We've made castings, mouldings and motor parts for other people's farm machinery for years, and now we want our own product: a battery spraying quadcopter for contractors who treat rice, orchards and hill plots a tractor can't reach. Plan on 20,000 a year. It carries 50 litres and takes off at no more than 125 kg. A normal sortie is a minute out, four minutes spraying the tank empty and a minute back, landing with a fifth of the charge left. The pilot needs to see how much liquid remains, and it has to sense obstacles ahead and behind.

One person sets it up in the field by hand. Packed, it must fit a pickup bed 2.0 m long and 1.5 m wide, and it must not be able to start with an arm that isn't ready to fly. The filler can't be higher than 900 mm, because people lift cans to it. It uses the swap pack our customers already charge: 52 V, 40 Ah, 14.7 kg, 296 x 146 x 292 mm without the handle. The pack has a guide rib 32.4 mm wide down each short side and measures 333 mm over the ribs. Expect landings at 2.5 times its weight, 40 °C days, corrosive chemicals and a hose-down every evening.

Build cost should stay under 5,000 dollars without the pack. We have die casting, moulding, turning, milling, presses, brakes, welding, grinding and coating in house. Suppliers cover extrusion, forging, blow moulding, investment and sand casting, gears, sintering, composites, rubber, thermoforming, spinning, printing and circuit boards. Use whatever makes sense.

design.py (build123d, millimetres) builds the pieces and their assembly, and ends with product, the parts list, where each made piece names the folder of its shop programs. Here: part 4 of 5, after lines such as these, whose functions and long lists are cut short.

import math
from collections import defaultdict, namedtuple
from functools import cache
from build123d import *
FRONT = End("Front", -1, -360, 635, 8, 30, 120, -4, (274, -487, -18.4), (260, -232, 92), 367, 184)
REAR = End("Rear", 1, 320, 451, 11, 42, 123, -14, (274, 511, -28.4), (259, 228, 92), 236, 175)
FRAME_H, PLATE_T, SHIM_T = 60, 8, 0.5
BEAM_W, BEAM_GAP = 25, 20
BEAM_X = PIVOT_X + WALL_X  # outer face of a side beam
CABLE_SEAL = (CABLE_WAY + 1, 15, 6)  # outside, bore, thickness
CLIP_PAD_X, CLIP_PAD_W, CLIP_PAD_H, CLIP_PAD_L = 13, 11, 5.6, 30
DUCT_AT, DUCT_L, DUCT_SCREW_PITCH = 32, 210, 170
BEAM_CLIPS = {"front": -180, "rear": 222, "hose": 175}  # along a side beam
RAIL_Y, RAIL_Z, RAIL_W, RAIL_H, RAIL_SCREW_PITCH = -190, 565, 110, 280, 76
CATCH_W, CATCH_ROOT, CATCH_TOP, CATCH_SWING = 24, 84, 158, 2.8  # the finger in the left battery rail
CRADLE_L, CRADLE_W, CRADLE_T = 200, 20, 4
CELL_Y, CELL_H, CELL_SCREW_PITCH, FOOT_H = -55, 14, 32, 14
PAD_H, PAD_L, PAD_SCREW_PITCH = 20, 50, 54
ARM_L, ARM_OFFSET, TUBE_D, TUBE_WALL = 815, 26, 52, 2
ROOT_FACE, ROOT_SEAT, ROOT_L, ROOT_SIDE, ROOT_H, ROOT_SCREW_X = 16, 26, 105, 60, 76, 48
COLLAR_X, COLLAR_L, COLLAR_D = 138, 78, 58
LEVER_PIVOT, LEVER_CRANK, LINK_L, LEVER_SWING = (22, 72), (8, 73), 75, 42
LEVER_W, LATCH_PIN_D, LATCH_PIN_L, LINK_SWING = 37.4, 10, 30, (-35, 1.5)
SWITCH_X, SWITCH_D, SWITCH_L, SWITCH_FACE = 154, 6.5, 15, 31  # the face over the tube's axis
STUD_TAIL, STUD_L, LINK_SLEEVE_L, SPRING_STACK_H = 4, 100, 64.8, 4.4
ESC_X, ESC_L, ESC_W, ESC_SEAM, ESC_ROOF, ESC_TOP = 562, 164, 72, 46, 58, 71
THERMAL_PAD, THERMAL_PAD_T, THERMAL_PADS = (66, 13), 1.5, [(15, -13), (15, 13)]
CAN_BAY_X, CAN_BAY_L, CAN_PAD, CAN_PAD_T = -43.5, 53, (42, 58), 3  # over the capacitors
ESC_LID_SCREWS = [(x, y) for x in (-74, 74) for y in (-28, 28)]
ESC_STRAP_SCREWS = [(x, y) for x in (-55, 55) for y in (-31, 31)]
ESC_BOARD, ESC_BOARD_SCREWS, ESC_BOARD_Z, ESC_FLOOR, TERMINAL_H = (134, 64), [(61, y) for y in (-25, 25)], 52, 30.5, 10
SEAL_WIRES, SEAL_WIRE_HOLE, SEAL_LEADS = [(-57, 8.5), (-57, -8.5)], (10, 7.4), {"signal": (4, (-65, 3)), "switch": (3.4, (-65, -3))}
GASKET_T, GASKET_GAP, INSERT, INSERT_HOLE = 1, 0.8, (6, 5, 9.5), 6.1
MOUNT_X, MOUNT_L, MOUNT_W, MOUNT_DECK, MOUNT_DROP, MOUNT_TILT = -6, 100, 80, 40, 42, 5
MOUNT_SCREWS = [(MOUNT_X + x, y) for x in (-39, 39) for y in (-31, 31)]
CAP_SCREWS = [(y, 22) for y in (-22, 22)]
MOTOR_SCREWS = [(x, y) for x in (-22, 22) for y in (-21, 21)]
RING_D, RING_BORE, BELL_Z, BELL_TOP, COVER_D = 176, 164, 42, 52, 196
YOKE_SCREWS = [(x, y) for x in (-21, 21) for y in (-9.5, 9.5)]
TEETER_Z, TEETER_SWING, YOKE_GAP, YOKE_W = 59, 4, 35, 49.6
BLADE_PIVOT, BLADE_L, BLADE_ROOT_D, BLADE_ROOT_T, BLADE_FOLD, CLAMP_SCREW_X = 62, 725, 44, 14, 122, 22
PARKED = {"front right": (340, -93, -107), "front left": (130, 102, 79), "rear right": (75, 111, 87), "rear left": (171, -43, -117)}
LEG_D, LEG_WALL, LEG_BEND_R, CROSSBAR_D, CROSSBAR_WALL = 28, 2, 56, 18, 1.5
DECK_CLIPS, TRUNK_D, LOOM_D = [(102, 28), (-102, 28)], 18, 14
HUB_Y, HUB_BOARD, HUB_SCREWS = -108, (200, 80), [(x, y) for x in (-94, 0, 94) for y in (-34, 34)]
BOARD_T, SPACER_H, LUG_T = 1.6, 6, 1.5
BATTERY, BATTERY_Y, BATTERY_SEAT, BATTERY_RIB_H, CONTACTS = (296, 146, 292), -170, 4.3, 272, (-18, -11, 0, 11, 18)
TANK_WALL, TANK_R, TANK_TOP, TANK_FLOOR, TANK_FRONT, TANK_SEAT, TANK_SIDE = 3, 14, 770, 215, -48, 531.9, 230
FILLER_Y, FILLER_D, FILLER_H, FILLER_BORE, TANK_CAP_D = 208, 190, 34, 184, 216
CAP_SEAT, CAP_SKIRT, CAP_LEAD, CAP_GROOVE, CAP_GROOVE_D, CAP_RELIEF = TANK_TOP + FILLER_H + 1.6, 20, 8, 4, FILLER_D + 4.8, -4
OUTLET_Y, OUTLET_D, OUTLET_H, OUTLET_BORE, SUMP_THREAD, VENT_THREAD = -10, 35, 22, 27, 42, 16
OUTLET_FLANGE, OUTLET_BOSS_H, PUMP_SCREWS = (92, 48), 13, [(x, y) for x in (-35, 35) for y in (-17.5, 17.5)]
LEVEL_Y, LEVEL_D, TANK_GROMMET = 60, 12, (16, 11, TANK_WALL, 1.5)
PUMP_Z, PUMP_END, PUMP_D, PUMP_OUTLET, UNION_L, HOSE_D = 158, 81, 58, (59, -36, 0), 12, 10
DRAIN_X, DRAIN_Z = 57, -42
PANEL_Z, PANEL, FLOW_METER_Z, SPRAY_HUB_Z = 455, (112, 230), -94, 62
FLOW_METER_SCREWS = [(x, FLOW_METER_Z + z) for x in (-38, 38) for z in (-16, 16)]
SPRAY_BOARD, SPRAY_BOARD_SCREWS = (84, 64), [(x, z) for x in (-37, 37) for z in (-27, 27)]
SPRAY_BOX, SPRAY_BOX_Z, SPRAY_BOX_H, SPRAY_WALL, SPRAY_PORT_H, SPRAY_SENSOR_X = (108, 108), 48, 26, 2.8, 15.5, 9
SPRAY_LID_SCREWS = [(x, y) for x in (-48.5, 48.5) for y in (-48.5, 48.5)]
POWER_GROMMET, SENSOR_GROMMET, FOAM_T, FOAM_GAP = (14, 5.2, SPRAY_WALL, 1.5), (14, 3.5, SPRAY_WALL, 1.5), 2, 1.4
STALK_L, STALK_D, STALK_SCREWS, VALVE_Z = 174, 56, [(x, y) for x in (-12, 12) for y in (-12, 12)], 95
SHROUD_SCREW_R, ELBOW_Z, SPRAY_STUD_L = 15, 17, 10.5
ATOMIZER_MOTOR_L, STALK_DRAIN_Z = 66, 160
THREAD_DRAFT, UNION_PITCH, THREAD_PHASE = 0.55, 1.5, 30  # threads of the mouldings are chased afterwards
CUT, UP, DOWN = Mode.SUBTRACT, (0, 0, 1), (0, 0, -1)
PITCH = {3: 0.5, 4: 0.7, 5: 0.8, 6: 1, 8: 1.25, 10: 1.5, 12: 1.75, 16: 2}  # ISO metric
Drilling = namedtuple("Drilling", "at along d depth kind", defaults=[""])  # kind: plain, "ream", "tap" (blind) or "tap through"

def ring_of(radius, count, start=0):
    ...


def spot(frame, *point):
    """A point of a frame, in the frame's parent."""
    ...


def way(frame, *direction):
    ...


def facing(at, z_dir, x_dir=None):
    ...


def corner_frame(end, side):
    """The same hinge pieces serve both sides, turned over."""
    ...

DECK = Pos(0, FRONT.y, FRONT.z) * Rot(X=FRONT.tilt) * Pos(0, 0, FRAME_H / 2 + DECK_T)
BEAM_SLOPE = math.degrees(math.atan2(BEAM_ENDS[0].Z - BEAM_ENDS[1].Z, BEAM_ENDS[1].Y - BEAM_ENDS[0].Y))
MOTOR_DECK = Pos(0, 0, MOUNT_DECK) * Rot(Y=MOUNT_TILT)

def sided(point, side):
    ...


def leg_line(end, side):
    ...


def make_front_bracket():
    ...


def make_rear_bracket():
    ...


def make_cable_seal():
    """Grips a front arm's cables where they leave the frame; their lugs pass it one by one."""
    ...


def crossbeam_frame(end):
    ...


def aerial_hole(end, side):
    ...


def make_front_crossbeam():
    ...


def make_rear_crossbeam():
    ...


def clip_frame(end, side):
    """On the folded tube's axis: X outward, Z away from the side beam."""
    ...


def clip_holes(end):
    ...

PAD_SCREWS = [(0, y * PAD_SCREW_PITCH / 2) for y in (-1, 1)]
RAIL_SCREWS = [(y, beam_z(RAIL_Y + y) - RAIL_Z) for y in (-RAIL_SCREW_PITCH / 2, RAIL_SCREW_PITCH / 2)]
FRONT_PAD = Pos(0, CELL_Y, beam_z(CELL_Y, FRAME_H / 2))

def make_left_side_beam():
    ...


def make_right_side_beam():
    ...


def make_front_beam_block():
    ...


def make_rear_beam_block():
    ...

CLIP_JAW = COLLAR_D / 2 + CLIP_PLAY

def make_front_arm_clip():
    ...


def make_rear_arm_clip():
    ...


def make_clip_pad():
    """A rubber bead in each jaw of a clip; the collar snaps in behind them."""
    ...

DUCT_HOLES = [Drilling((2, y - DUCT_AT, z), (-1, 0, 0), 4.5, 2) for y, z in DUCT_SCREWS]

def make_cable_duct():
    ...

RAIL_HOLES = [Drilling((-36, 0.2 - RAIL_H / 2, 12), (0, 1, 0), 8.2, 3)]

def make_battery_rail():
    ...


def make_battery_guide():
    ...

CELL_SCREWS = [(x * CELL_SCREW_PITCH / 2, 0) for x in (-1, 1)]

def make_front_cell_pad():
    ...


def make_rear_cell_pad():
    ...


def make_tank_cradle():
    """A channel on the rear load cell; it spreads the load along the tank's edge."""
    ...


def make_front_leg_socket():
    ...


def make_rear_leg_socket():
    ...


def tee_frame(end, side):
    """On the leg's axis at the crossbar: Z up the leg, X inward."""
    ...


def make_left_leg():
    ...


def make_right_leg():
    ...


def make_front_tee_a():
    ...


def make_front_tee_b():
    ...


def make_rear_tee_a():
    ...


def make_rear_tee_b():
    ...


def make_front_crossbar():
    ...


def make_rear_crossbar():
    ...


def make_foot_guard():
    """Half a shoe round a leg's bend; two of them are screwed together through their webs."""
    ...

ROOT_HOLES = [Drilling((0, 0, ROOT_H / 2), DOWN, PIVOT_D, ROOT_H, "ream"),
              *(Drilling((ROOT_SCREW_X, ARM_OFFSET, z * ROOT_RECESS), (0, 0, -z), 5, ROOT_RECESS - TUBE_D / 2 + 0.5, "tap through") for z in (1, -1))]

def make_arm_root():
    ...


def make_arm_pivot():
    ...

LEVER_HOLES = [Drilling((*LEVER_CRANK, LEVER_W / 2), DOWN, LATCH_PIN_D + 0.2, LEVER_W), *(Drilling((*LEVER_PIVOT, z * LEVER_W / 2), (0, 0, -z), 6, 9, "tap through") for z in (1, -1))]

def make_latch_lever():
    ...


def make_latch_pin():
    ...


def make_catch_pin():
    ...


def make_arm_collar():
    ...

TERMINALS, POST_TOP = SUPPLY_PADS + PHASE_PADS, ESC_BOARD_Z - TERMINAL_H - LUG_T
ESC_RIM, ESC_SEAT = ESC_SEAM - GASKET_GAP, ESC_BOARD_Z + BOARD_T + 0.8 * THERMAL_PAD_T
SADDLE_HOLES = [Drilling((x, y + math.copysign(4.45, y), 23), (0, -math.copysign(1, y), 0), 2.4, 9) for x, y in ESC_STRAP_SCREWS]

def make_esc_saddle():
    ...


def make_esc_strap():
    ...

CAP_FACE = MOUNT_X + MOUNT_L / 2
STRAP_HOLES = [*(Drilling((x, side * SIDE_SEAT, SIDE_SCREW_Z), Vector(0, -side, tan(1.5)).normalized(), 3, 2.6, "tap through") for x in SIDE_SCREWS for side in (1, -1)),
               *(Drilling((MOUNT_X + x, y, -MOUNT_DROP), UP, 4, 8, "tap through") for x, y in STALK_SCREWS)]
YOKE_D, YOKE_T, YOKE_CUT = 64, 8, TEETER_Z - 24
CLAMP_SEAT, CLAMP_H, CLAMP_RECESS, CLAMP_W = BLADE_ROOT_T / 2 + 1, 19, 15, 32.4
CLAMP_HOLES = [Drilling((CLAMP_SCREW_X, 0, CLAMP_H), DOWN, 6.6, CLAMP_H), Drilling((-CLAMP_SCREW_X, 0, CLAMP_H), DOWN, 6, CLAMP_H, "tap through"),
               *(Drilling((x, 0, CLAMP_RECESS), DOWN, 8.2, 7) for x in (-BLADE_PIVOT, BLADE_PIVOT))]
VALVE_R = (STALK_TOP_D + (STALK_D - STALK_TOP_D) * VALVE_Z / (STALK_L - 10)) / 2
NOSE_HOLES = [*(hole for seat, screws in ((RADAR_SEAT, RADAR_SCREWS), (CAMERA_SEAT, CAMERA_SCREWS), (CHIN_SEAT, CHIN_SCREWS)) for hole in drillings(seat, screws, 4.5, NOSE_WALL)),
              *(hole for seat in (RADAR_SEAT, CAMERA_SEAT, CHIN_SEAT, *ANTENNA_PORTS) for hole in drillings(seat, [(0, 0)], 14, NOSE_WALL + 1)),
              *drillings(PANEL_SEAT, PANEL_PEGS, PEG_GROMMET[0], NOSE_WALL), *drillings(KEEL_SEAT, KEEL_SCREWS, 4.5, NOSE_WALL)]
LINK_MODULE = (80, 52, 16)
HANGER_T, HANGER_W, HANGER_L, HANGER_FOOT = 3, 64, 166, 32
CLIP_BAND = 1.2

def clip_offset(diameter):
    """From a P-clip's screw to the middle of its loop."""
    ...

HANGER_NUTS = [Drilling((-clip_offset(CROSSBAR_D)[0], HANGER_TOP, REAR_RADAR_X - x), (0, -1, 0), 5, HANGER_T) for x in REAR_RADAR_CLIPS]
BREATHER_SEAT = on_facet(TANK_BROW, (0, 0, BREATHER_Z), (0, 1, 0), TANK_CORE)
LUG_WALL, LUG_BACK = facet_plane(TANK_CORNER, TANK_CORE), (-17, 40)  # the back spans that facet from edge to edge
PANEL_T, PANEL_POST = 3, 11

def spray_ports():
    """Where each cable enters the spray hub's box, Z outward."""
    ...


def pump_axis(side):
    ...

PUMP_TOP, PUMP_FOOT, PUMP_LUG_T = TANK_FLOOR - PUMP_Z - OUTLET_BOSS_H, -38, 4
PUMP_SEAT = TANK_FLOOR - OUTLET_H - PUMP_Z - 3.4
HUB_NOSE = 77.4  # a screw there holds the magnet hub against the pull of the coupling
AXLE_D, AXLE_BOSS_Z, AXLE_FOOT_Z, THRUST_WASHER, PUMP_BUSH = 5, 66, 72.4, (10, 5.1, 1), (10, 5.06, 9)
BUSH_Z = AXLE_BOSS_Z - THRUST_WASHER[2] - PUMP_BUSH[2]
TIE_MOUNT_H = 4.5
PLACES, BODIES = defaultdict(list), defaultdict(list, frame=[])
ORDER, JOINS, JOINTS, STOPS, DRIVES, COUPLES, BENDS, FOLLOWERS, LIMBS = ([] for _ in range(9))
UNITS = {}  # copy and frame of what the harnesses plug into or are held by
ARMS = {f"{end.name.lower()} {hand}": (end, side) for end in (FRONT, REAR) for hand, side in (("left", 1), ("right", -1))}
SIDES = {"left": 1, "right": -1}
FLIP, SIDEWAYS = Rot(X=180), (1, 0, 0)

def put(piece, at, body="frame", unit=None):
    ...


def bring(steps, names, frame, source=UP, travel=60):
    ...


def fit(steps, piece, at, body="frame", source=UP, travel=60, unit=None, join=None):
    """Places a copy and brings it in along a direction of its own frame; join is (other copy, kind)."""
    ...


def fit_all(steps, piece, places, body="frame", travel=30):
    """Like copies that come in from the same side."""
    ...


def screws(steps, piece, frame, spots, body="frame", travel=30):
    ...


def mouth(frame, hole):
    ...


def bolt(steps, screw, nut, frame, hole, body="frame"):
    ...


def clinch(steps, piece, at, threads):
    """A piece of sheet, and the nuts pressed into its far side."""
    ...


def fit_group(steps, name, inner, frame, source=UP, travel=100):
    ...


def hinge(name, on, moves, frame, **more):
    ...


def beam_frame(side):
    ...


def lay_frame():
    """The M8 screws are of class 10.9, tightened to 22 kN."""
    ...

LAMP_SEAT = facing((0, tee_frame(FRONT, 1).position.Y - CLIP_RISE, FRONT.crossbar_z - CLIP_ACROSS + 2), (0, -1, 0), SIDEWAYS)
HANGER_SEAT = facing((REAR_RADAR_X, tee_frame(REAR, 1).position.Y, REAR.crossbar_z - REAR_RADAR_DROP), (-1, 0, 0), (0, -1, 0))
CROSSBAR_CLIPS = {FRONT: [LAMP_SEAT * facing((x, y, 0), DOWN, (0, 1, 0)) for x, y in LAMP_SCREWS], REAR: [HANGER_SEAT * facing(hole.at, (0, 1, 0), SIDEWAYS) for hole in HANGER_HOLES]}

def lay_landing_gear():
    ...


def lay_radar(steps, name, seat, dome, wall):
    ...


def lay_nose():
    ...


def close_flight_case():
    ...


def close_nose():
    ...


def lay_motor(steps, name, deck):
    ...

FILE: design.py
def lay_rotor(name, deck, hand):
    rotor, teeter = f"{name} rotor", f"{name} teeter"
    foot = deck * Rot(Z=PARKED[name][0]) * Pos(0, 0, BELL_TOP)
    centre = foot * Pos(0, 0, TEETER_Z)
    yoke = fit(ORDER, "Hub yoke", foot, rotor)
    screws(ORDER, "Screw M5x16", foot * Pos(0, 0, YOKE_T), YOKE_SCREWS, rotor)
    for side in (1, -1):
        fit(ORDER, "Teeter bush", centre * Rot(X=-90 * side) * Pos(0, 0, YOKE_GAP / 2), rotor, DOWN, 10, join=(yoke, "press"))
    cushion = fit(ORDER, "Teeter pad", foot * Pos(0, 0, YOKE_T), rotor, travel=80, join=(yoke, "glue"))
    steps = []
    lower = fit(steps, "Blade clamp", under := centre * Rot(Y=180), teeter)
    BENDS.append([cushion, lower])
    for k, fold in enumerate(PARKED[name][1:]):
        eye, blade = centre * Rot(Z=180 * k) * Pos(BLADE_PIVOT, 0, 0), f"{name} blade {k + 1}"
        fit(steps, "Blade sleeve", eye * Pos(0, 0, -CLAMP_SEAT), teeter)
        washer = fit(steps, "Blade washer", eye * Pos(0, 0, -CLAMP_SEAT), teeter)
        copy = fit(steps, f"Blade {hand}", eye * Rot(Z=fold), blade)
        fit(steps, "Blade washer", eye * Pos(0, 0, BLADE_ROOT_T / 2), teeter)
        hinge(blade, teeter, blade, eye, range=[-BLADE_FOLD - fold, BLADE_FOLD - fold], holds_by=[washer, copy], after={f"{name} blade {2 - k}": -PARKED[name][2 - k]})
    upper = fit(steps, "Blade clamp", centre, teeter)
    for x in (-1, 1):
        bolt(steps, "Button screw M8x40", "Lock nut M8", centre, Drilling((x * BLADE_PIVOT, 0, CLAMP_RECESS), DOWN, 8, 2 * CLAMP_RECESS), teeter)
    for half in (centre, under):
        fit(steps, "Button screw M6x35", mouth(half, CLAMP_HOLES[0]), teeter)
    fit_group(ORDER, f"{name} blades", steps, centre)
    pin = centre * Rot(X=90) * Pos(0, 0, -25)
    axle = fit(ORDER, "Teeter pin", pin, teeter, travel=70)
    JOINS.extend([half, axle, "clamp"] for half in (lower, upper))
    fit(ORDER, "Lock nut M8", pin * FLIP, teeter, travel=15)
    hinge(teeter, rotor, teeter, centre * Rot(X=90), range=[-TEETER_SWING, TEETER_SWING], holds_by=[cushion, lower])


def hinge_frame(name):
    end, side = ARMS[name]
    return corner_frame(end, side) * Rot(Z=end.sweep)


def tube_frame(name):
    end, side = ARMS[name]
    return hinge_frame(name) * Pos(0, ARM_OFFSET, 0) * Rot(X=90 - 90 * side * end.sign)


def mount_frame(name):
    end, side = ARMS[name]
    return tube_frame(name) * Pos(ARM_L, 0, 0) * Rot(X=side * end.roll)


def stowed(name):
    """The hub across its arm and both blades along it: inward in front, outward behind."""
    hub, *folds = PARKED[name]
    turn = -90 * ARMS[name][0].sign
    return {f"{name} rotor": 90 - hub, f"{name} blade 1": turn - folds[0], f"{name} blade 2": -turn - folds[1]}


def lay_arm(name):
    (end, side), arm, steps = ARMS[name], f"{name} arm", []
    pivot, tube_at, mount_at = hinge_frame(name), tube_frame(name), mount_frame(name)
    upright = tube_at * Pos(0, -ARM_OFFSET * side * end.sign, 0)
    tube = fit(steps, f"{name.capitalize()} arm tube", tube_at, arm, unit=f"{name} tube")
    collar = fit(steps, "Arm collar", pivot * Pos(COLLAR_X + COLLAR_L / 2, ARM_OFFSET, 0) * Rot(Y=-90), arm, travel=220, join=(tube, "glue"))
    fit(steps, "Latch switch", pivot * facing((SWITCH_X, ARM_OFFSET + SWITCH_FACE, 0), (0, -1, 0), SIDEWAYS), arm, DOWN, 25, f"{name} switch", (collar, "glue"))
    root = fit(steps, "Arm root", pivot, arm, (-1, 0, 0), 100, f"{name} root", (tube, "glue"))
    for hole in ROOT_HOLES[1:]:
        fit(steps, "Button screw M5x8", mouth(pivot, hole), arm)
    esc = tube_at * Pos(ESC_X, 0, 0)
    saddle = fit(tray := [], "ESC saddle", esc, arm, join=(tube, "clamp"))
    for net, (x, y) in zip(("GND", "VBAT", "U", "V", "W"), TERMINALS):
        fit(tray, "Insert M5", esc * Pos(x, y, POST_TOP), arm, travel=30, unit=f"{name} {net} post", join=(saddle, "press"))
    fit(tray, "ESC seal", esc * Pos(0, 0, ESC_FLOOR), arm, unit=f"{name} seal", join=(saddle, "glue"))
    for hole in SADDLE_HOLES:
        fit(tray, "Tapping screw 2.9x9.5", mouth(esc, hole), arm, travel=15)
    fit_group(steps, f"{name} saddle", tray, esc)
    fit(steps, "Phase gland", esc * facing((ESC_L / 2, 0, ESC_SEAM), SIDEWAYS, UP), arm, SIDEWAYS, 20, f"{name} gland")
    fit(steps, "ESC strap", esc, arm, DOWN, join=(tube, "clamp"))
    screws(steps, "Tapping screw 3.5x13", esc * Pos(0, 0, -3.5) * FLIP, ESC_STRAP_SCREWS, arm)
    motor, deck = [], mount_at * MOTOR_DECK
    lay_motor(motor, name, deck)
    bring(motor, [mount := put("Motor mount", mount_at, arm)], deck, DOWN)
    screws(motor, "Button screw M6x16", deck * Pos(0, 0, -5) * FLIP, MOTOR_SCREWS, arm)
    fit_group(steps, f"{name} motor", motor, mount_at)
    JOINS.append([mount, tube, "clamp"])
    fit(steps, "Mount strap", mount_at, arm, DOWN, join=(tube, "clamp"))
    screws(steps, "Screw M5x16", mount_at * Pos(0, 0, -6) * FLIP, MOUNT_SCREWS, arm, 60)
    for hole in STRAP_HOLES[:4]:
        fit(steps, "Button screw M3x6", mouth(mount_at, hole), arm, travel=15)

    bracket = UNITS[f"{name} bracket"][0]
    for face in (upright, upright * FLIP):
        fit(ORDER, "Hinge shim", face * Pos(0, 0, FRAME_H / 2), travel=10, join=(bracket, "glue"))
    fit_group(ORDER, arm, steps, pivot, SIDEWAYS)
    fit(ORDER, "Arm pivot", upright * Pos(0, 0, ROOT_H / 2 - 0.25), arm, travel=90)
    under = upright * Pos(0, 0, 0.25 - ROOT_H / 2) * FLIP
    fit(ORDER, "Large washer", under, arm, travel=15)
    fit(ORDER, "Screw M6x12", under * Pos(0, 0, 1.6), arm, travel=20)

    lever_body, link_body, latch = f"{name} lever", f"{name} link", []
    link = pivot * Pos(*LEVER_CRANK, 0) * Rot(Z=math.degrees(math.asin((LEVER_PIVOT[1] - LEVER_CRANK[1]) / LINK_L)))
    lever = fit(latch, "Latch lever", pivot, lever_body)
    fit(latch, "Latch pin", link, link_body)
    fit(rod := [], "Latch stud", link * Rot(Y=90), link_body)
    along, seat = link * Rot(Y=90), LINK_L + LATCH_PIN_D / 2
    fit(rod, "Link sleeve", along * Pos(0, 0, LATCH_PIN_D / 2), link_body, travel=STUD_L)
    catch = fit(rod, "Catch pin", link * Pos(LINK_L, 0, 0), link_body, SIDEWAYS, 30)
    for piece, rise in (("Washer M6", 0), ("Latch springs", 1.6), ("Lock nut M6", 1.6 + SPRING_STACK_H)):
        fit(rod, piece, along * Pos(0, 0, seat + rise), link_body, travel=20)
    latch += [{"group": link_body, "steps": rod}, {"put": ["@" + link_body], "path": [way(link, 10, 0, 0), way(link, 0, -40, 0)]}]
    fit_group(ORDER, f"{name} latch", latch, pivot, (0.7, 0.7, 0), 90)
    for hole in LEVER_HOLES[1:]:
        washer = fit(ORDER, "Wave washer", mouth(pivot, hole) * Pos(0, 0, (FRAME_H - LEVER_W) / 2), travel=10)
        screw = fit(ORDER, "Lever screw", mouth(pivot, hole), lever_body, travel=25)
    hinge(lever_body, "frame", lever_body, pivot * Pos(*LEVER_PIVOT, 0), range=[0, LEVER_SWING], holds_by=[washer, screw])
    hinge(link_body, lever_body, link_body, link, range=list(LINK_SWING), after={lever_body: LEVER_SWING}, holds_by="hand")
    FOLLOWERS.append({"joint": link_body, "between": [catch, root], "pushed": True})
    clear = {joint: angle for other, (_, hand) in ARMS.items() if hand == side for joint, angle in stowed(other).items()}
    hinge(f"{name} fold", "frame", arm, pivot * FLIP, range=[0, end.fold], after={lever_body: LEVER_SWING, **clear}, holds_by=[catch, root])
    STOPS.extend([{"joint": f"{name} fold", "at": 0, "between": [root, bracket]}, {"joint": lever_body, "at": 0, "between": [lever, root]}])

    clip = clip_frame(end, side)
    jaws = fit(ORDER, f"{end.name} arm clip", clip, source=SIDEWAYS)
    STOPS.append({"joint": f"{name} fold", "at": end.fold, "between": [collar, jaws]})
    for z in (1, -1):
        BENDS.append([fit(ORDER, "Clip pad", clip * Pos(CLIP_PAD_X, 0, z * (CLIP_JAW + 0.1)) * Rot(X=-90 * z), source=(0, 1, 0), travel=20, join=(jaws, "glue")), collar])
    fit_all(ORDER, "Button screw M4x10", [mouth(clip, hole) for hole in clip_holes(end)], travel=15)


def close_arm(name):
    arm, esc = f"{name} arm", tube_frame(name) * Pos(ESC_X, 0, 0)
    back = esc * Pos(0, 0, ESC_BOARD_Z + BOARD_T)
    board = fit(steps := [], "ESC board", back * FLIP, arm, unit=f"{name} esc")
    JOINS.extend([post, board, "solder"] for post in screws(steps, "ESC terminal", esc * Pos(0, 0, ESC_BOARD_Z) * FLIP, TERMINALS, arm))
    fit_group(ORDER, f"{name} controller", steps, esc)
    screws(ORDER, "Button screw M5x20", back, TERMINALS, arm)
    screws(ORDER, "Tapping screw 2.9x9.5", back, ESC_BOARD_SCREWS, arm)
    fit(ORDER, "ESC gasket", esc * Pos(0, 0, (ESC_RIM + ESC_SEAM - GASKET_T) / 2), arm)
    case = fit(lid := [], "ESC case", esc, arm)
    JOINS.extend([sheet, case, "glue"] for sheet in screws(lid, "Thermal pad", esc * Pos(0, 0, ESC_SEAT + 0.1 * THERMAL_PAD_T) * FLIP, THERMAL_PADS, arm))
    fit(lid, "Capacitor pad", esc * Pos(CAN_BAY_X, 0, ESC_TOP - 2.5) * FLIP, arm, join=(case, "glue"))
    fit_group(ORDER, f"{name} controller lid", lid, esc)
    screws(ORDER, "Tapping screw 2.9x13", esc * Pos(0, 0, ESC_SEAM + 5), ESC_LID_SCREWS, arm)


def cap_arm(name):
    cap = mount_frame(name) * facing((CAP_FACE, 0, 0), SIDEWAYS, (0, 1, 0))
    fit(ORDER, "Mount cap", cap, f"{name} arm")
    screws(ORDER, "Button screw M3x8", cap * Pos(0, 0, 2), CAP_SCREWS, f"{name} arm", 40)


def bulkhead(piece, at, wall, body, unit):
    """A fitting screwed through a round wall into a nut, which comes up from the open end."""
    ORDER.append({"put": [put("Thin nut M10", at * Pos(0, 0, -wall) * Rot(Z=90) * FLIP, body)], "from": way(at, 0, 1, 0), "travel": 100})
    fit(ORDER, piece, at, body, unit=unit)


def lay_atomizer(hand):
    name, steps = f"rear {hand}", []
    arm, spinner = f"{name} arm", f"{hand} atomizer"
    top = mount_frame(name) * Pos(MOUNT_X, 0, -MOUNT_DROP) * FLIP
    foot = top * Pos(0, 0, STALK_L)
    fit(ORDER, "Atomizer stalk", top, arm, unit=f"{hand} stalk")
    screws(ORDER, "Button screw M4x10", top * Pos(0, 0, 3), STALK_SCREWS, arm, STALK_L + 20)
    bulkhead("Spray valve", top * facing((VALVE_R + 0.15, 0, VALVE_Z), SIDEWAYS, (0, 1, 0)), 4.85, arm, f"{hand} valve")
    motor, spindle = put("Atomizer motor", foot, arm, spinner), put("Atomizer spindle", foot, spinner)
    bring(ORDER, [motor, spindle], foot, travel=70)
    fit(ORDER, "Atomizer ring", foot * Pos(0, 0, 6) * FLIP, arm, DOWN, 70)
    fit(ORDER, "Atomizer shroud", foot, arm)
    screws(ORDER, "Button screw M3x8", foot * Pos(0, 0, 6), ring_of(SHROUD_SCREW_R, 3, 60), arm, 60)
    bulkhead("Spray elbow", foot * facing((24, 0, ELBOW_Z), SIDEWAYS, (0, 1, 0)), 4.9, arm, f"{hand} elbow")
    fit(ORDER, "Atomizer disc", foot, spinner)
    fit(ORDER, "Lock nut M6", foot * Pos(0, 0, 45), spinner)
    hinge(spinner, arm, spinner, foot)
    DRIVES.append({"joint": spinner, "by": [motor, spindle], "rated": 0.25, "peak": 0.5, "speed": 60000})


def lay_fittings():
    pads = {hand: Pos(side * (BEAM_X - BEAM_W / 2), 0, 0) * FRONT_PAD for hand, side in SIDES.items()}
    pads["rear"] = Pos(spot(crossbeam_frame(REAR), 0, 0, FRAME_H / 2))
    for place, at in pads.items():
        fit(ORDER, "Rear cell pad" if place == "rear" else "Front cell pad", at)
        screws(ORDER, "Button screw M4x8", at * Rot(X=REAR.tilt if place == "rear" else -BEAM_SLOPE) * Pos(0, 0, 3), PAD_SCREWS, travel=10)
        fit(ORDER, "Load cell", at * Pos(0, 0, PAD_H), unit=f"{place} cell")
        screws(ORDER, "Button screw M4x14", at * Pos(0, 0, PAD_H + 8), CELL_SCREWS)
        top = at * Pos(0, 0, PAD_H + CELL_H)
        if place == "rear":
            fit(ORDER, "Tank cradle", top)
            fit(ORDER, "Screw M6x12", top * Pos(0, 0, CRADLE_T))
        else:
            fit(ORDER, "Tank foot", top, unit=f"{place} foot")
    for hand, side in SIDES.items():
        clips = {place: beam_frame(side) * facing((0, y, -FRAME_H / 2), DOWN, (-side if place == "hose" else side, 0, 0)) for place, y in BEAM_CLIPS.items()}
        clips["deck"] = DECK * facing((*DECK_CLIPS[side < 0], 0), UP, (side, 0, 0))
        for place, clip in clips.items():
            fit(ORDER, {"hose": "Hose clip", "deck": "Loom clip"}.get(place, "Trunk clip"), clip, travel=20, unit=f"{place} {hand} clip")
            fit(ORDER, "Button screw M5x8", clip * Pos(0, 0, 2 * CLIP_BAND), travel=15)
        fit(ORDER, "Tie mount", crossbeam_frame(REAR) * Pos(side * 110, -16, FRAME_H / 2), unit=f"{hand} tie mount", join=("Rear crossbeam-1", "glue"))
        fit(ORDER, "Link aerial", mouth(crossbeam_frame(REAR), aerial_hole(REAR, side)), unit=f"rear {hand} aerial")
        fit(ORDER, "Elbow aerial", crossbeam_frame(FRONT) * facing(aerial_hole(FRONT, side).at, (0, 1, 0), (-1, 0, 0)), travel=30, unit=f"front {hand} aerial")
    fit(ORDER, "Lamp", LAMP_SEAT, unit="lamp")
    clinch(radar := [], "Radar hanger", HANGER_SEAT, HANGER_NUTS)
    lay_radar(radar, "rear radar", HANGER_SEAT, "Rear dome", HANGER_T)
    fit_group(ORDER, "rear radar", radar, Location(), DOWN)
    for clip in CROSSBAR_CLIPS[FRONT] + CROSSBAR_CLIPS[REAR]:
        fit(ORDER, "Button screw M5x8", clip * Pos(0, 0, 2 * CLIP_BAND), travel=15, unit="last fitting")


def lay_rails():
    for hand, side in SIDES.items():
        duct = beam_frame(side) * Pos(side * BEAM_W / 2, DUCT_AT, 0) * Rot(Z=90 - 90 * side)
        fit(ORDER, "Cable duct", duct, source=DOWN, unit=f"{hand} duct")
        fit_all(ORDER, "Button screw M4x8", [mouth(duct, hole) for hole in DUCT_HOLES])
        rail = facing((side * (BEAM_X - BEAM_W), RAIL_Y, RAIL_Z), (-side, 0, 0), (0, -side, 0))
        guide = fit(ORDER, "Battery rail" if side > 0 else "Battery guide", rail)
        screws(ORDER, "Button screw M4x8", rail * Pos(0, 0, 3), [(-side * y, z) for y, z in RAIL_SCREWS])
        if side > 0:
            LIMBS.append({"name": f"{hand} battery catch", "of": guide, "box": [[-CATCH_W / 2 - 1, CATCH_ROOT + 2, -1], [CATCH_W / 2 + 1, CATCH_TOP + 1, 7]],
                          "at": spot(rail, 0, CATCH_ROOT + 2, 1.5), "axis": way(rail, -1, 0, 0), "range": [0, CATCH_SWING]})
        else:
            fit(ORDER, "Parking plug", mouth(rail, RAIL_HOLES[0]) * Pos(0, 0, 0.2), travel=20, join=(guide, "snap"))


def lay_pump(steps, hand, centre):
    axis, pump, wheel, wet = centre * pump_axis(SIDES[hand]).location, f"{hand} pump", f"{hand} impeller", []
    impeller = fit(wet, "Impeller", axis, wheel)
    driven = fit(wet, "Coupling magnet", axis * Pos(0, 0, 65.5), wheel, join=(impeller, "glue"))
    fit(wet, "Pump bush", axis * Pos(0, 0, BUSH_Z - 0.03), wheel, join=(impeller, "press"))
    wall = fit(cartridge := [], "Pump wall", axis)
    fit(cartridge, "Thrust washer", axis * Pos(0, 0, AXLE_BOSS_Z) * FLIP, join=(wall, "glue"))
    fit_group(cartridge, wheel, wet, axis, DOWN)
    fit(cartridge, "Pump axle", axis, source=DOWN, join=(wall, "press"))
    fit(steps, "Pump gasket", axis * Pos(0, 0, PUMP_END - 1.35))
    fit_group(steps, f"{hand} pump cartridge", cartridge, axis)
    motor, spindle, dry = put("Pump motor", axis, unit=pump), put("Pump spindle", axis, pump), []
    bring(dry, [motor, spindle], axis)
    hub = fit(dry, "Magnet hub", axis, pump, DOWN)
    fit(dry, "Washer M3", axis * Pos(0, 0, HUB_NOSE) * FLIP, pump)
    fit(dry, "Button screw M3x6", axis * Pos(0, 0, HUB_NOSE - 0.5) * FLIP, pump)
    driver = fit(dry, "Coupling magnet", axis * Pos(0, 0, 74.6), pump, DOWN, join=(hub, "glue"))
    fit_group(steps, f"{hand} pump motor", dry, axis)
    fit(steps, "Drain plug", centre * Pos(SIDES[hand] * DRAIN_X, 0, DRAIN_Z) * FLIP, travel=20)
    fit(steps, "Hose union", centre * facing(sided(Vector(PUMP_OUTLET), SIDES[hand]), (0, -1, 0)), travel=20, unit=f"{hand} union")
    fit(steps, "Pump nut", axis * Pos(0, 0, PUMP_END + 8) * FLIP, source=DOWN, travel=90)
    hinge(pump, "frame", pump, axis)
    hinge(wheel, "frame", wheel, axis)
    COUPLES.append({"follows": wheel, "drive": pump, "ratio": 1, "between": [driven, driver]})  # no teeth: two magnets, through the pump wall
    DRIVES.append({"joint": pump, "by": [motor, spindle], "rated": 0.15, "peak": 0.3, "speed": 54000})

def lay_tank():
    steps, pumps = [], []
    tank = fit(steps, "Tank", Location())
    lugs = [facing(spot(UNITS[f"{hand} foot"][1], 0, 0, FOOT_H), UP, sided(LUG_WALL.z_dir, side)) for hand, side in SIDES.items()]
    for lug in lugs:
        fit(steps, "Tank lug", lug, source=SIDEWAYS, join=(tank, "weld"))
    panel = facing((0, TANK_FRONT, PANEL_Z), (0, -1, 0), SIDEWAYS)
    posts = panel * Pos(0, 0, PANEL_POST)
    box = fit(steps, "Tank panel", panel, join=(tank, "weld"))
    for name, port in spray_ports().items():
        fit(steps, "Sensor grommet" if name in ("flow meter", "level") else "Power grommet", panel * port, travel=15, unit=f"{name} grommet", join=(box, "snap"))
    fit(steps, "Flow meter", posts * Pos(0, FLOW_METER_Z, 0), unit="flow meter")
    screws(steps, "Tapping screw 2.9x9.5", posts * Pos(0, 0, 2), FLOW_METER_SCREWS)
    fit(steps, "Spray board", posts * Pos(0, SPRAY_HUB_Z, 0), unit="spray hub")
    screws(steps, "Tapping screw 2.9x9.5", posts * Pos(0, SPRAY_HUB_Z, BOARD_T), SPRAY_BOARD_SCREWS)
    rim = panel * Pos(0, SPRAY_BOX_Z, SPRAY_BOX_H)
    fit(steps, "Spray gasket", rim * Pos(0, 0, (FOAM_GAP - FOAM_T) / 2))
    floor, flange = Pos(0, LEVEL_Y, TANK_FLOOR), TANK_GROMMET[3]
    seals = [fit(steps, "Tank grommet", at, travel=15, join=(tank, "snap")) for at in (floor * FLIP, BREATHER_SEAT)]
    fit(steps, "Level sensor", floor * Pos(0, 0, -flange), source=DOWN, unit="level", join=(seals[0], "snap"))
    fit(steps, "Breather", BREATHER_SEAT * Pos(0, 0, flange), travel=20, join=(seals[1], "snap"))
    centre, sump = Pos(0, OUTLET_Y, PUMP_Z), Pos(0, OUTLET_Y, TANK_FLOOR) * FLIP
    outlet = fit(steps, "Outlet flange", sump, join=(tank, "weld"))
    JOINS.extend([insert, outlet, "press"] for insert in screws(steps, "Insert M5", sump * Pos(0, 0, OUTLET_BOSS_H), PUMP_SCREWS))
    fit(pumps, "Pump body", centre)
    fit(pumps, "Outlet gasket", centre * Pos(0, 0, PUMP_SEAT - 0.3))
    fit(pumps, "Strainer", centre * Pos(0, 0, PUMP_FOOT - 7.6), source=DOWN, travel=90)
    fit(pumps, "Strainer gasket", centre * Pos(0, 0, PUMP_FOOT - 2.8), source=DOWN)
    fit(pumps, "Strainer cap", centre * Pos(0, 0, PUMP_FOOT - 2.6), source=DOWN)
    for hand in SIDES:
        lay_pump(pumps, hand, centre)
    fit_group(steps, "pumps", pumps, centre, DOWN)
    screws(steps, "Screw M5x12", centre * Pos(0, 0, PUMP_TOP - PUMP_LUG_T) * FLIP, PUMP_SCREWS, travel=70)
    fit_group(ORDER, "tank", steps, Location(), travel=700)
    fit_all(ORDER, "Large washer", [lug * Pos(0, 0, 4) for lug in lugs])
    fit_all(ORDER, "Screw M6x12", [lug * Pos(0, 0, 5.6) for lug in lugs])
    fit(ORDER, "Spray lid", rim * Pos(0, 0, FOAM_GAP), travel=30)
    screws(ORDER, "Tapping screw 2.9x13", rim * Pos(0, 0, FOAM_GAP + 2.5), SPRAY_LID_SCREWS)
    seat = Pos(0, FILLER_Y, CAP_SEAT)
    cap = fit(lid := [], "Tank cap", seat, "cap")
    gasket = fit(lid, "Cap gasket", seat * Pos(0, 0, -1.8), "cap", DOWN, join=(cap, "press"))
    fit(lid, "Vent knob", seat * Pos(0, 0, 26), "cap")
    ORDER.extend([{"group": "cap", "steps": lid}, {"put": ["@cap"], "from": UP, "travel": 3 * CAP_LEAD, "lead": CAP_LEAD, "at": seat.position}])
    JOINTS.append({"name": "cap", "type": "screw", "on": "frame", "moves": "cap", "at": seat.position, "axis": UP, "pitch": CAP_LEAD, "range": [0, 1080], "comes_out": True, "holds_by": [gasket, tank]})


def lay_battery():
    seat, rail = Pos(0, BATTERY_Y, RAIL_Z - RAIL_H / 2 + BATTERY_SEAT), LIMBS[0]["of"]
    pack = fit(ORDER, "Battery", seat, "battery", travel=400)
    JOINTS.append({"name": "battery", "type": "slide", "on": "frame", "moves": "battery", "at": seat.position, "axis": UP, "range": [0, 360], "comes_out": True,
                   "after": {limb["name"]: CATCH_SWING for limb in LIMBS}, "holds_by": "hand"})
    STOPS.append({"joint": "battery", "at": 0, "between": [pack, rail]})


def lay_aircraft():
    lay_frame()
    lay_landing_gear()
    lay_nose()
    close_flight_case()
    for name in ARMS:
        lay_arm(name)
    lay_fittings()
    for hand in SIDES:
        lay_atomizer(hand)
    for name in ARMS:
        close_arm(name)
    close_nose()
    lay_rails()
    lay_tank()
    for name, (end, side) in ARMS.items():
        cap_arm(name)
        lay_rotor(name, mount_frame(name) * MOTOR_DECK, "CW" if side == end.sign else "CCW")
    lay_battery()


# ---------------------------------------------------------------- Wiring and hoses

# Supply: the 52 V pack, whose own switch and fuse cut everything, feeds two bus bars (355 A in hover, 900 A for seconds).
#   Each arm takes 84 A by two 16 mm2 wires to its speed controller, which drives the motor by three of 25 mm2 (132 A rms; 239 A for seconds); there are no brakes or encoders.
#   The hub takes 19 A through a 25 A fuse on the plus bar, and feeds through fuses two atomizers (6 A each), the spray hub (4.2 A: two pumps, flow meter, level sensor) and the lamp (0.5 A).
#   It has five 12 V converters that each limit their own current; the flight controller draws on two of them through diodes. The speed controllers make their own 12 V.
#   All boards are lacquered and drawn bare, simplified. Speed controllers, flight controller and spray hub also lie in gasketed cases.
# Signals: the two speed controllers of each side end a CAN line of their own, with the flight controller at its middle, and a PWM core backs each of them up.
#   A third CAN bus stays inside the nose. The hub links it to the rear radar, and to a slow bus (125 kbit/s) for spray gear and load cells.
#   Pumps and atomizers have their drivers built in, and each atomizer's driver works its valve.

BATTERY_LOADS = {"left atomizer": 6, "right atomizer": 6, "payload": 4.2}
# Watts, 12 V rail and CAN bus of each unit that the hub feeds.
SENSORS = {"front radar": (8, "RADAR", "NOSE"), "Camera bar": (6, "VISION", "NOSE"), "Chin camera": (2, "VISION", "NOSE"), "link": (10, "LINK", "NOSE"), "rear radar": (8, "OUTSIDE", "TAIL"),
           **{f"{hand} antenna": (1, "FLIGHT", "NOSE") for hand in SIDES}, **{f"{place} cell": (0.25, "OUTSIDE", "SPRAY") for place in (*SIDES, "rear")}}


def net_name(port):
    return port.upper().replace(" ", "_")


def can_pair(bus):
    return [f"{bus}_H", f"{bus}_L"]


FLIGHT_LEAD = ["+12V_FLIGHT", "+12V_LINK", "GND", *can_pair("LEFT"), *can_pair("NOSE"), *can_pair("RIGHT"), *(net_name(f"{name} esc") for name in ARMS), "GND"]


def hub_ports():
    """Reference and place of each socket on the hub board."""
    ports = {"supply": (16, 14), "flight": (16, 33), "link": (-14, 33), "front radar": (22, -33), "Camera bar": (-22, -33), "Chin camera": (-78, -33), "payload": (35, 19), "lamp": (-35, 19)}
    for hand, side in SIDES.items():
        row = {"rear radar" if side > 0 else "rear cell": 34, f"{hand} cell": 46, f"rear {hand} esc": 70, f"front {hand} esc": 82}
        ports |= {name: (side * x, 33) for name, x in row.items()}
        ports |= {f"{hand} atomizer": (side * 52, 19), f"{hand} antenna": (side * 60, -33)}
    return {name: (f"J{k}", at) for k, (name, at) in enumerate(ports.items(), 1)}


HUB_PORTS = hub_ports()


def port_nets(port):
    """Feed (for a speed controller, PWM), CAN pair and ground."""
    bus = SENSORS[port][2] if port in SENSORS else "SPRAY" if port in BATTERY_LOADS else port.split()[1].upper()
    return [net_name(port), *can_pair(bus), "GND"]


def sensor_amps(port):
    return round(SENSORS[port][0] / 12, 2) if port in SENSORS else 0.02


class Harness:
    """Ends and holds are given in the frame of the unit that carries them."""

    def __init__(self, name, after):
        self.card = {"name": name, "after": after, "ends": {}, "holds": {}, "runs": [], "wires": [], "cables": []}

    def socket(self, name, board, reference, **more):
        self.card["ends"][name] = {"board": UNITS[board][0], "ref": reference, **more}
        return name

    def hub(self, port):
        return self.socket(f"hub {port}", "hub", HUB_PORTS[port][0], keyed="numbered sleeve and cut length", **({"amps": 8.5, "mm2": 0.75} if "atomizer" in port else {}))

    def end(self, unit, at, out, by="lead", name=None, **more):
        copy, frame = UNITS[unit]
        self.card["ends"][name or unit] = {"on": copy, "by": by, "at": spot(frame, *at), "out": way(frame, *out), **more}
        return name or unit

    def ring(self, tap, out):
        copy, frame = UNITS[tap]
        self.card["ends"][tap] = {"on": copy, "by": "ring M5", "at": spot(frame, 0, 0, -LUG_T), "out": Vector(out).normalized(), "row": way(frame, *UP)}
        return tap

    def grip(self, unit, at, along, **more):
        copy, frame = UNITS[unit]
        return self.hold(unit, spot(frame, *at), way(frame, *along), by=copy, **more)

    def clip(self, unit, diameter):
        across, rise = clip_offset(diameter)
        return self.grip(unit, (across, 0, rise), (0, 1, 0))

    def tie(self, unit, diameter):
        copy, frame = UNITS[unit]
        return self.hold(unit, spot(frame, 0, 0, TIE_MOUNT_H + diameter / 2), way(frame, *SIDEWAYS), tie=copy)

    def hold(self, name, at, along, **how):
        self.card["holds"][name] = {**how, "at": at, "along": along}
        return name

    def run(self, *via, **more):
        """An end or hold, the free length, the points that it is led past, and the next end or hold."""
        self.card["runs"].append({"via": list(via), **more})

    def wire(self, *words):
        self.card["wires"].append(words)

    def cable(self, kind, start, stop, nets=(), amps=0.02, **more):
        colours = {2: ["red", "black"], 3: ["red", "yellow", "black"], 4: ["red", "yellow", "green", "black"]}
        cores = [[net, str(pin), str(pin), colours[len(nets)][pin - 1], amps if pin in (1, len(nets)) else 0.02] for pin, net in enumerate(nets, 1)]
        self.card["cables"].append({"kind": kind, "from": start, "to": stop, **({"cores": cores} if cores else {}), **more})

    def can(self, port, stop, far=(), kind="4x0.14 twisted-pair cable"):
        """From a socket of the hub; far names the nets on a board at the other end."""
        nets = [f"{net}>{far[k]}" if k < len(far) else net for k, net in enumerate(port_nets(port))]
        self.cable(kind, start := self.hub(port), stop, nets, BATTERY_LOADS.get(port) or sensor_amps(port))
        return start

    def lug(self, post, out, mm2):
        """A tubular cable lug with an M5 eye."""
        return self.end(post, (0, 0, 0), Vector(out).normalized(), "ring M5", row=way(UNITS[post][1], *UP), mm2=mm2, fitted_in_place=True)

    def aerial(self, port, side, y, stud, by):
        start = self.end("link", (side * LINK_MODULE[0] / 2, y, 9), (side, 0, 0), "SMA", f"radio {port}", keyed="numbered sleeve", fitted_in_place=True)
        self.cable("micro coax", start, self.end(port, (0, 0, -stud), DOWN, by, fitted_in_place=by == "solder"), d=1.13)
        return start


def path(side, *points):
    return [Vector(side * x, y, z) for x, y, z in points]


def points_of(frame, *points):
    return [spot(frame, *point) for point in points]


def round_hinge(end, side, *points):
    return [sided(spot(corner_frame(end, 1), *point), side) for point in points]


def wire_arm(loom, name, breakout, leans, tails, *way_in):
    """Supply and CAN from a breakout, round the hinge and along the tube, to the speed controller; a front arm's lugs on the two bus bars lean away from each other."""
    side, tube = ARMS[name][1], tube_frame(name)
    esc, signal = tube * Pos(ESC_X, 0, 0), loom.socket(f"{name} signal", f"{name} esc", "J2")
    fan = loom.hold(f"{name} fan", spot(esc, -125, 0, 4), way(esc, *SIDEWAYS))
    loom.run(*way_in, *points_of(tube, (40, 0, 4), (200, 0, 4)), fan, cover="braid")
    for (pole, net, colour), lean, tail, (x, y) in zip((("plus", "VBAT", "red"), ("minus", "GND", "black")), leans, tails, reversed(SEAL_WIRES)):
        ring, lug = loom.ring(f"{name} {pole}", (side, 0, lean)), loom.lug(f"{name} {net} post", (-1, -y / 40, 0), 16)
        loom.run(ring, tail, breakout)
        loom.run(fan, 108, *points_of(esc, (x - 20, 0.7 * y, 12), (x, y, ESC_FLOOR + 1)), lug)
        loom.wire(net, f"{ring}.1", f"{lug}.1", f"16 mm2 silicone {colour}", 84)
    loom.run(fan, 99, *points_of(esc, (-82, 0, 0), (*SEAL_LEADS["signal"][1], ESC_FLOOR)), signal)
    return loom.can(f"{name} esc", signal, ("PWM", *can_pair("CAN")))


def leg_tie(loom, end, side, z, beside):
    """A cable tie round a leg, the cable lying on one side of it."""
    top, along = leg_line(end, side)
    beside = (Vector(beside) - along * along.dot(Vector(beside))).normalized()
    return loom.hold(f"{end.name} leg {z}", top + along * ((z - top.Z) / along.Z) + beside * (LEG_D / 2 + 2.2), along, tie=f"{'Left' if side > 0 else 'Right'} leg-1")


def main_harness(hand, after):
    side, front, rear = SIDES[hand], f"front {hand}", f"rear {hand}"
    loom = Harness(f"{hand.capitalize()} main harness", after)
    deck, fore, aft = loom.clip(f"deck {hand} clip", LOOM_D), loom.clip(f"{front} clip", TRUNK_D), loom.clip(f"{rear} clip", TRUNK_D)
    to_arm = loom.hold("front breakout", *path(side, (118, -322, 630), (0.5, -0.85, 0.1)))
    to_trunk = loom.hold("trunk breakout", *path(side, (152, -284, 582), (0.75, 0.55, -0.35)))
    beam = loom.tie(f"{hand} tie mount", 7.4)
    loom.run(deck, 110, *path(side, (118, -303, 673), (116, -294, 640)), to_arm, cover="braid")
    loom.run(deck, 140, *path(side, (122, -306, 668), (128, -298, 620)), to_trunk, cover="braid")
    loom.run(to_trunk, 104, *path(side, (186, -250, 571)), fore, cover="braid")
    loom.run(fore, 407, *points_of(beam_frame(side), (side * 2, -70, -43), (side * 2, 125, -43), (side * 2, 170, -42)), aft, cover="braid", **{"in": UNITS[f"{hand} duct"][0]})
    loom.run(aft, 232, *path(side, (208, 220, 440), (205, 252, 482), (165, 305, 490)), beam)

    seal = loom.grip(f"{hand} seal", (0, 0, CABLE_SEAL[2] / 2), UP)
    loom.run(to_arm, 107, *round_hinge(FRONT, side, (-116, -12, 0), (-88, 14, 0)), seal, cover="braid")
    plugs = [wire_arm(loom, front, to_arm, (0.75, -0.6), (80, 114), seal, 528, *round_hinge(FRONT, side, (-20, 28, 4))),
             wire_arm(loom, rear, to_trunk, (0, 0), (74, 70), aft, 648, *round_hinge(REAR, side, (-34, -70, -10), (-32, -30, 6), (-30, 14, 6)))]
    atomizer = loom.end(f"{hand} atomizer", (-7, 0, -ATOMIZER_MOTOR_L), DOWN, "M12 power", fitted_in_place=True)
    loom.run(f"{rear} fan", 495, *points_of(mount_frame(rear), (-320, 12, -8), (-110, 0, -6), (-40, 0, 6), (MOUNT_X, 0, -24)), atomizer)
    loom.run(beam, 163, *path(side, (90, 304, 480), (106, 288, 452), (128, 308, 450), (144, 334, 452)), f"{rear} aerial")
    cell = loom.end(f"{hand} cell", (side * 19, -16, 4), (0, -1, 0))
    loom.run(fore, 165, *path(side, (203, -140, 550), (202, -104, 590)), cell)
    plugs += [loom.can(f"{hand} atomizer", atomizer, kind="4x0.75 twisted-pair cable"), loom.can(f"{hand} cell", cell)]
    loom.run(deck, 160, *path(side, (134, -314, 672), (156, -322, 640), (162, -350, 631), (168, -376, 617)), f"{front} aerial")
    for name, y, stud, by in ((front, -10, 13.5, "lead"), (rear, 8, 9, "solder")):
        loom.run(loom.aerial(f"{name} aerial", side, y, stud, by), 105, *points_of(DECK, (side * 84, y - 8, 32), (side * 112, 0, 14)), deck)

    if side > 0:
        payload = loom.socket("payload", "spray hub", "J1", after="@tank", out=SIDEWAYS)
        port = loom.grip("payload grommet", (0, 0, -SPRAY_WALL / 2), UP, after="@tank")
        loom.run(fore, 252, *path(side, (186, -140, 528), (162, -114, 518), (150, -84, 520), (110, -66, 530)), port)
        loom.run(port, 30, payload)
        radar, ties = loom.end("rear radar", (0, 0, 0), DOWN, "M8 4"), [leg_tie(loom, REAR, side, z, (0, -1, 0)) for z in (330, 290)]
        loom.run(aft, 232, *path(side, (202, 240, 400), (208, 320, 372)), ties[0])
        loom.run(ties[0], 42, ties[1])
        loom.run(ties[1], 218, *path(side, (222, 388, 226), (190, 408, 172), (135, 413, 164)), radar)
        plugs += [loom.can("payload", payload, ("VBAT", *can_pair("CAN")), "4x0.5 twisted-pair cable"), loom.can("rear radar", radar)]
    else:
        cell, lamp = loom.end("rear cell", (-23, -8, 4), (-1, 0, 0)), loom.end("lamp", (-45.5, -8, 8), (-1, 0, 0))
        ties = [leg_tie(loom, FRONT, side, z, SIDEWAYS) for z in (500, 450)]
        ties.append(loom.hold("crossbar tie", Vector(-130, tee_frame(FRONT, side).position.Y - CROSSBAR_D / 2 - 2.2, FRONT.crossbar_z), SIDEWAYS, tie="Front crossbar-1"))
        loom.run(beam, 95, cell)
        loom.run(to_trunk, 190, *path(side, (182, -284, 562), (178, -335, 546), (178, -378, 526)), ties[0])
        loom.run(ties[0], 52, ties[1], 125, ties[2], 90, lamp)
        loom.cable("2x0.14 cable", loom.hub("lamp"), lamp, ["LAMP", "LAMP_RETURN"], 0.5)
        plugs += [loom.can("rear cell", cell), "hub lamp"]
    for plug in plugs:
        x, y = HUB_PORTS[plug.removeprefix("hub ")][1]
        loom.run(plug, round(256 - 1.2 * abs(x) - 0.8 * y), *points_of(DECK, (0.75 * x + side * 28, HUB_Y + y + 14, 88 - y - abs(x) / 4), (side * 112, -16, 22)), deck)
    return loom


def flight_lead():
    lead = Harness("Flight controller lead", UNITS["flight grommet"][0])
    ends, port = (lead.hub("flight"), lead.socket("flight", "flight", "J1")), lead.grip("flight grommet", (0, 0, -1.5), UP)
    lead.run(ends[0], 105, *points_of(DECK, (0, -78, 40), (-26, -68, 26)), port, cover="sleeve")
    lead.run(port, 27, ends[1])
    for pin, net in enumerate(FLIGHT_LEAD, 1):
        colour = "red" if "+" in net else "black" if net == "GND" else {"H": "yellow", "L": "green"}.get(net[-1], "white")
        lead.wire(net, f"{ends[0]}.{pin}", f"{ends[1]}.{pin}", f"AWG28 PTFE {colour}", 0.15 if colour in ("red", "black") else 0.02)
    return lead


def nose_harnesses(after):
    supply, link = Harness("Hub supply", after), Harness("Link module lead", after)
    plug, breakout = supply.hub("supply"), supply.hold("breakout", (80, -312, 640), (0.9, -0.1, 0.4))
    for pole, net, colour, pin, out, length, points in (("plus", "VBAT", "red", 2, SIDEWAYS, 49, []), ("minus", "GND", "black", 1, DOWN, 150, path(1, (32, -300, 544), (44, -318, 590)))):
        supply.run(ring := supply.ring(f"hub {pole}", out), length, *points, breakout)
        supply.wire(net, f"{ring}.1", f"{plug}.{pin}", f"AWG12 silicone {colour}", 19)
    supply.run(breakout, 310, *path(1, (110, -318, 656), (140, -330, 684), (110, -370, 716), (40, -440, 724)), plug)
    front = -LINK_MODULE[1] / 2
    link.run(link.can("link", link.end("link", (-14, front, 9), (0, -1, 0))), 65, "link")
    looms = [supply, link, flight_lead()]
    chin = path(-1, (40, -492, 585), (112, -494, 620), (126, -500, 665), (102, -505, 690))
    leads = [("front radar", 0, 145, []), ("Camera bar", 0, 135, path(1, (-10, -510, 735))), ("Chin camera", 0, 290, chin)]
    leads += [(f"{hand} antenna", -9, 240, path(side, (176, -405, 730), (140, -430, 708), (80, -485, 706))) for hand, side in SIDES.items()]
    for port, z, length, points in leads:
        looms.append(lead := Harness(f"{port.capitalize()} lead", after))
        lead.run(lead.can(port, lead.end(port, (0, 0, z), DOWN)), length, *reversed(points), port)
    for camera, x, length, points in (("Camera bar", 8, 200, path(1, (30, -480, 715))), ("Chin camera", -30, 380, chin)):
        looms.append(lead := Harness(f"{camera} video lead", after))
        ends = lead.end("link", (x, front, 9), (0, -1, 0), "SMA", keyed="numbered sleeve"), lead.end(camera, (4.5, 0, 0), DOWN)
        lead.run(ends[0], length, *reversed(points), ends[1])
        lead.cable("RG178 coax", *ends, d=1.8)
    return looms


def latch_lead(name, after):
    (end, side), tube = ARMS[name], tube_frame(name)
    lead, (x, y) = Harness(f"{name.capitalize()} latch lead", after), SEAL_LEADS["switch"][1]
    ends = lead.socket("controller", f"{name} esc", "J6", fitted_in_place=True), lead.end(f"{name} switch", (0, 0, SWITCH_L), UP)
    lead.run(ends[0], 395, *points_of(tube, (ESC_X + x, y, ESC_FLOOR), (ESC_X - 90, -6, 12), (300, 0, 18), (SWITCH_X + 25, -2 * side * end.sign, 14)), ends[1])
    lead.cable("3x0.14 cable", *ends, ["LATCH_FEED", "LATCH", "GND"])
    return lead


def phase_leads(name, after):
    loom, esc = Harness(f"{name.capitalize()} phase leads", after), tube_frame(name) * Pos(ESC_X, 0, 0)
    gland = loom.grip(f"{name} gland", (0, 0, 4), UP)
    motor = loom.end(f"{name} motor", (-74, 0, 2), (-1, 0, 0), pitch=8, row=way(mount_frame(name), 0, 1, 0))
    for k, (phase, length, y) in enumerate((("U", 94, 15), ("V", 71, -15), ("W", 38, 0))):
        lug = loom.lug(f"{name} {phase} post", (1, y / 16, 0), 25)
        loom.run(lug, length, spot(esc, 40 if y else 60, y, 42), gland)
        loom.wire(phase, f"{lug}.1", f"{motor}.{k + 1}", "25 mm2 silicone black", 132)
    loom.run(gland, 98, motor, cover="braid")
    return loom


def spray_harnesses():
    looms, tank = [], "Tank-1"
    for (hand, side), reference in zip(SIDES.items(), ("J2", "J3")):
        lead, hose = Harness(f"{hand.capitalize()} pump lead", "@pumps"), Harness(f"{hand.capitalize()} pump hose", "@pumps")
        plug, motor = lead.socket("hub", "spray hub", reference, keyed="cut length"), lead.end(f"{hand} pump", (0, side * 12, 150), UP)  # from the end face, so that the pump nut passes over it
        pad_hold = lead.hold("tape", (side * 48, TANK_FRONT - 3, 300), DOWN, by="tape", on=tank)
        port = lead.grip(f"{hand} pump grommet", (0, 0, -SPRAY_WALL / 2), UP)
        lead.run(plug, 27, port, 165, *path(side, (44, -60, 412), (49, -56, 350)), pad_hold)
        lead.run(pad_hold, 250, *path(side, (58, -52, 255), (112, -55, 222), (172, -20, 206)), motor)
        lead.cable("4x0.34 cable", plug, motor, [*(net_name(f"{hand} {net}") for net in ("pump", "pwm", "tacho")), "GND"], 2)
        ends = hose.end(f"{hand} union", (0, 0, UNION_L), UP, "fitting"), hose.end("flow meter", (side * 10, -42, 12), (0, -1, 0), "fitting")
        hose.run(ends[0], 214, *path(side, (52, -98, 176), (24, -102, 220), (10, -78, 276)), ends[1])
        hose.cable(HOSE, *ends, d=HOSE_D)
        looms += [lead, hose]
    meter, level = Harness("Flow meter lead", "@pumps"), Harness("Level sensor lead", "@pumps")
    ends = meter.socket("hub", "spray hub", "J4"), meter.end("flow meter", (24, 24, 5), (0, 1, 0))
    meter.run(ends[0], 33, meter.grip("flow meter grommet", (0, 0, -SPRAY_WALL / 2), UP), 70, ends[1])
    meter.cable("4x0.14 cable", *ends, ["+12V", "FLOW_A", "FLOW_B", "GND"], 0.1)
    ends = level.socket("hub", "spray hub", "J5"), level.end("level", (-7, -7, -7), (-0.7, -0.7, 0))
    pad_hold = level.hold("tape", (-41, TANK_FRONT - 2, 280), DOWN, by="tape", on=tank)
    level.run(ends[0], 33, level.grip("level grommet", (0, 0, -SPRAY_WALL / 2), UP), 185, *path(-1, (24, -55, 420), (30, -54, 350)), pad_hold)
    level.run(pad_hold, 205, *path(-1, (50, -48, 214), (54, 10, 206)), ends[1])
    level.cable("3x0.14 cable", *ends, ["+12V", "LEVEL", "GND"])
    return [*looms, meter, level]


HOSE = "white PU hose"


def atomizer_lines(hand):
    side, name, height = SIDES[hand], f"rear {hand}", -12
    feed, drop = Harness(f"{hand.capitalize()} arm hose", "@tank"), Harness(f"{hand.capitalize()} atomizer hose", UNITS[f"{hand} elbow"][0])
    ends = feed.end("flow meter", (side * 10, 42, 12), (0, 1, 0), "fitting"), feed.end(f"{hand} valve", (0, -32, 22), (0, -1, 0), "fitting")
    clip = feed.clip(f"hose {hand} clip", HOSE_D)
    feed.run(ends[0], 382, *path(side, (22, -74, 428), (70, -76, 444), (130, -62, 458), (168, 0, 460), (170, 80, 440)), clip)
    feed.run(clip, 1290, *path(side, (178, 200, 414), (216, 252, 412)), *round_hinge(REAR, side, (-32, -30, height), (-30, 18, height)), *points_of(tube_frame(name), (40, 0, height), (200, 0, height)),
             *points_of(mount_frame(name), (-300, -4, -16), (-110, -6, 6), (10, 0, 15), (44, 0, 4), (57, 0, -40)), ends[1])
    feed.cable(HOSE, *ends, d=HOSE_D)
    ends = drop.end(f"{hand} valve", (0, 32, 22), (0, 1, 0), "fitting"), drop.end(f"{hand} elbow", (0, -20, 24), (0, -1, 0), "fitting")
    drop.run(ends[0], 45, ends[1])
    drop.cable(HOSE, *ends, d=HOSE_D)
    lead = Harness(f"{hand.capitalize()} valve lead", UNITS[f"{hand} valve"][0])
    ends = lead.end(f"{hand} atomizer", (8, 10, -ATOMIZER_MOTOR_L), DOWN, "M5 2"), lead.end(f"{hand} valve", (0, 0, -SPRAY_STUD_L), DOWN)
    lead.run(ends[0], 130, spot(UNITS[f"{hand} stalk"][1], 2, 12, VALVE_Z - 60), ends[1], cover="twisted")  # it is plugged outside the stalk
    for pin, (net, colour) in enumerate((("VALVE", "red"), ("GND", "black")), 1):
        lead.wire(net, f"{ends[0]}.{pin}", f"{ends[1]}.{pin}", f"AWG26 {colour}", 0.25)
    return [feed, drop, lead]


def harnesses():
    after = UNITS["last fitting"][0]
    looms = [*(main_harness(hand, after) for hand in SIDES), *nose_harnesses(after), *(lead(name, after) for name in ARMS for lead in (phase_leads, latch_lead)), *spray_harnesses()]
    return [loom.card for loom in looms + [line for hand in SIDES for line in atomizer_lines(hand)]]


# ---------------------------------------------------------------- Product

A380, AL, SHEET, BOLT_STEEL, FKM = "aluminium A380", "aluminium 6061-T6", "aluminium 5052-H32", "bolt steel 23MnB4", "rubber FKM"
NYLON = "PA6-GF30"
GREY = "#98a1a8 plastic"
CARBON_TUBE = "roll-wrapped carbon fibre tube 52 x 48 with bonded end liner, cut and drilled for the "
BLACK_ANODISED = "black paint"  # anodised and dyed black


def copies(piece, shape):
    return [at * shape for at in PLACES[piece]]


def thread(male, d, pitch, start, end):
    return {"male": male, "d": d, "pitch": pitch, "from": start, "to": end}


def union_thread(d, height, length):
    return thread(False, d, UNION_PITCH, (0, 0, height), (0, 0, height - length))


def sockets(d, spots, start, end):
    return [thread(False, d, PITCH[d], (x, y, start), (x, y, end)) for x, y in spots]


def tapped(holes):
    return [thread(False, hole.d, PITCH[hole.d], hole.at, Vector(hole.at) + Vector(hole.along) * hole.depth) for hole in holes if "tap" in hole.kind]


def made(folder, material, finish="black plastic", threads=()):
    return {"folder": folder, "material": material, "finish": finish, **({"threads": threads} if threads else {})}


def bought(name, material, finish, grams, threads=(), **more):
    return {"bought": name, "material": material, "finish": finish, "grams": grams, **more, **({"threads": threads} if threads else {})}


def show():
    spread = {f"{name} blade {k}": -PARKED[name][k] for name in ARMS for k in (1, 2)}
    rotors = {f"{name} rotor": -1440 * side * end.sign + stowed(name)[f"{name} rotor"] for name, (end, side) in ARMS.items()}
    spray = {f"{hand} {unit}": 2880 for hand in SIDES for unit in ("pump", "atomizer")} | {"front radar": 1080, "rear radar": 1080}
    blades = {joint: angle for name in ARMS for joint, angle in stowed(name).items() if "blade" in joint}
    return [{"move": spread, "seconds": 1}, {"move": rotors | spray, "seconds": 3.5, "steady": True},
            {"move": blades | {f"{name} lever": LEVER_SWING for name in ARMS}, "seconds": 1}, {"move": {f"{name} fold": end.fold for name, (end, _) in ARMS.items()}, "seconds": 1.5}]


if __name__ == "__main__":
    lay_aircraft()
    assembly = Compound(children=[
        *copies("Front bracket", make_front_bracket()),  # Front bracket
        *copies("Rear bracket", make_rear_bracket()),  # Rear bracket
        *copies("Front crossbeam", make_front_crossbeam()),  # Front crossbeam
        *copies("Rear crossbeam", make_rear_crossbeam()),  # Rear crossbeam
        *copies("Left side beam", make_left_side_beam()),  # Left side beam
        *copies("Right side beam", make_right_side_beam()),  # Right side beam
        *copies("Front beam block", make_front_beam_block()),  # Front beam block
        *copies("Rear beam block", make_rear_beam_block()),  # Rear beam block
        *copies("Clip pad", make_clip_pad()),  # Clip pad
        *copies("Cable seal", make_cable_seal()),  # Cable seal
        *copies("Tank cradle", make_tank_cradle()),  # Tank cradle
        *copies("Front arm clip", make_front_arm_clip()),  # Front arm clip
        *copies("Rear arm clip", make_rear_arm_clip()),  # Rear arm clip
        *copies("Cable duct", make_cable_duct()),  # Cable duct
        *copies("Battery rail", make_battery_rail()),  # Battery rail
        *copies("Battery guide", make_battery_guide()),  # Battery guide
        *copies("Front cell pad", make_front_cell_pad()),  # Front cell pad
        *copies("Rear cell pad", make_rear_cell_pad()),  # Rear cell pad
        *copies("Front leg socket", make_front_leg_socket()),  # Front leg socket
        *copies("Rear leg socket", make_rear_leg_socket()),  # Rear leg socket
        *copies("Left leg", make_left_leg()),  # Left leg
        *copies("Right leg", make_right_leg()),  # Right leg
        *copies("Front tee A", make_front_tee_a()),  # Front tee A
        *copies("Front tee B", make_front_tee_b()),  # Front tee B
        *copies("Rear tee A", make_rear_tee_a()),  # Rear tee A
        *copies("Rear tee B", make_rear_tee_b()),  # Rear tee B
        *copies("Front crossbar", make_front_crossbar()),  # Front crossbar
        *copies("Rear crossbar", make_rear_crossbar()),  # Rear crossbar
        *copies("Foot guard", make_foot_guard()),  # Foot guard
        *copies("Arm root", make_arm_root()),  # Arm root
        *copies("Arm pivot", make_arm_pivot()),  # Arm pivot
        *copies("Latch lever", make_latch_lever()),  # Latch lever
        *copies("Latch pin", make_latch_pin()),  # Latch pin
        *copies("Catch pin", make_catch_pin()),  # Catch pin
        *copies("Arm collar", make_arm_collar()),  # Arm collar
        *copies("ESC saddle", make_esc_saddle()),  # ESC saddle
        *copies("ESC strap", make_esc_strap()),  # ESC strap
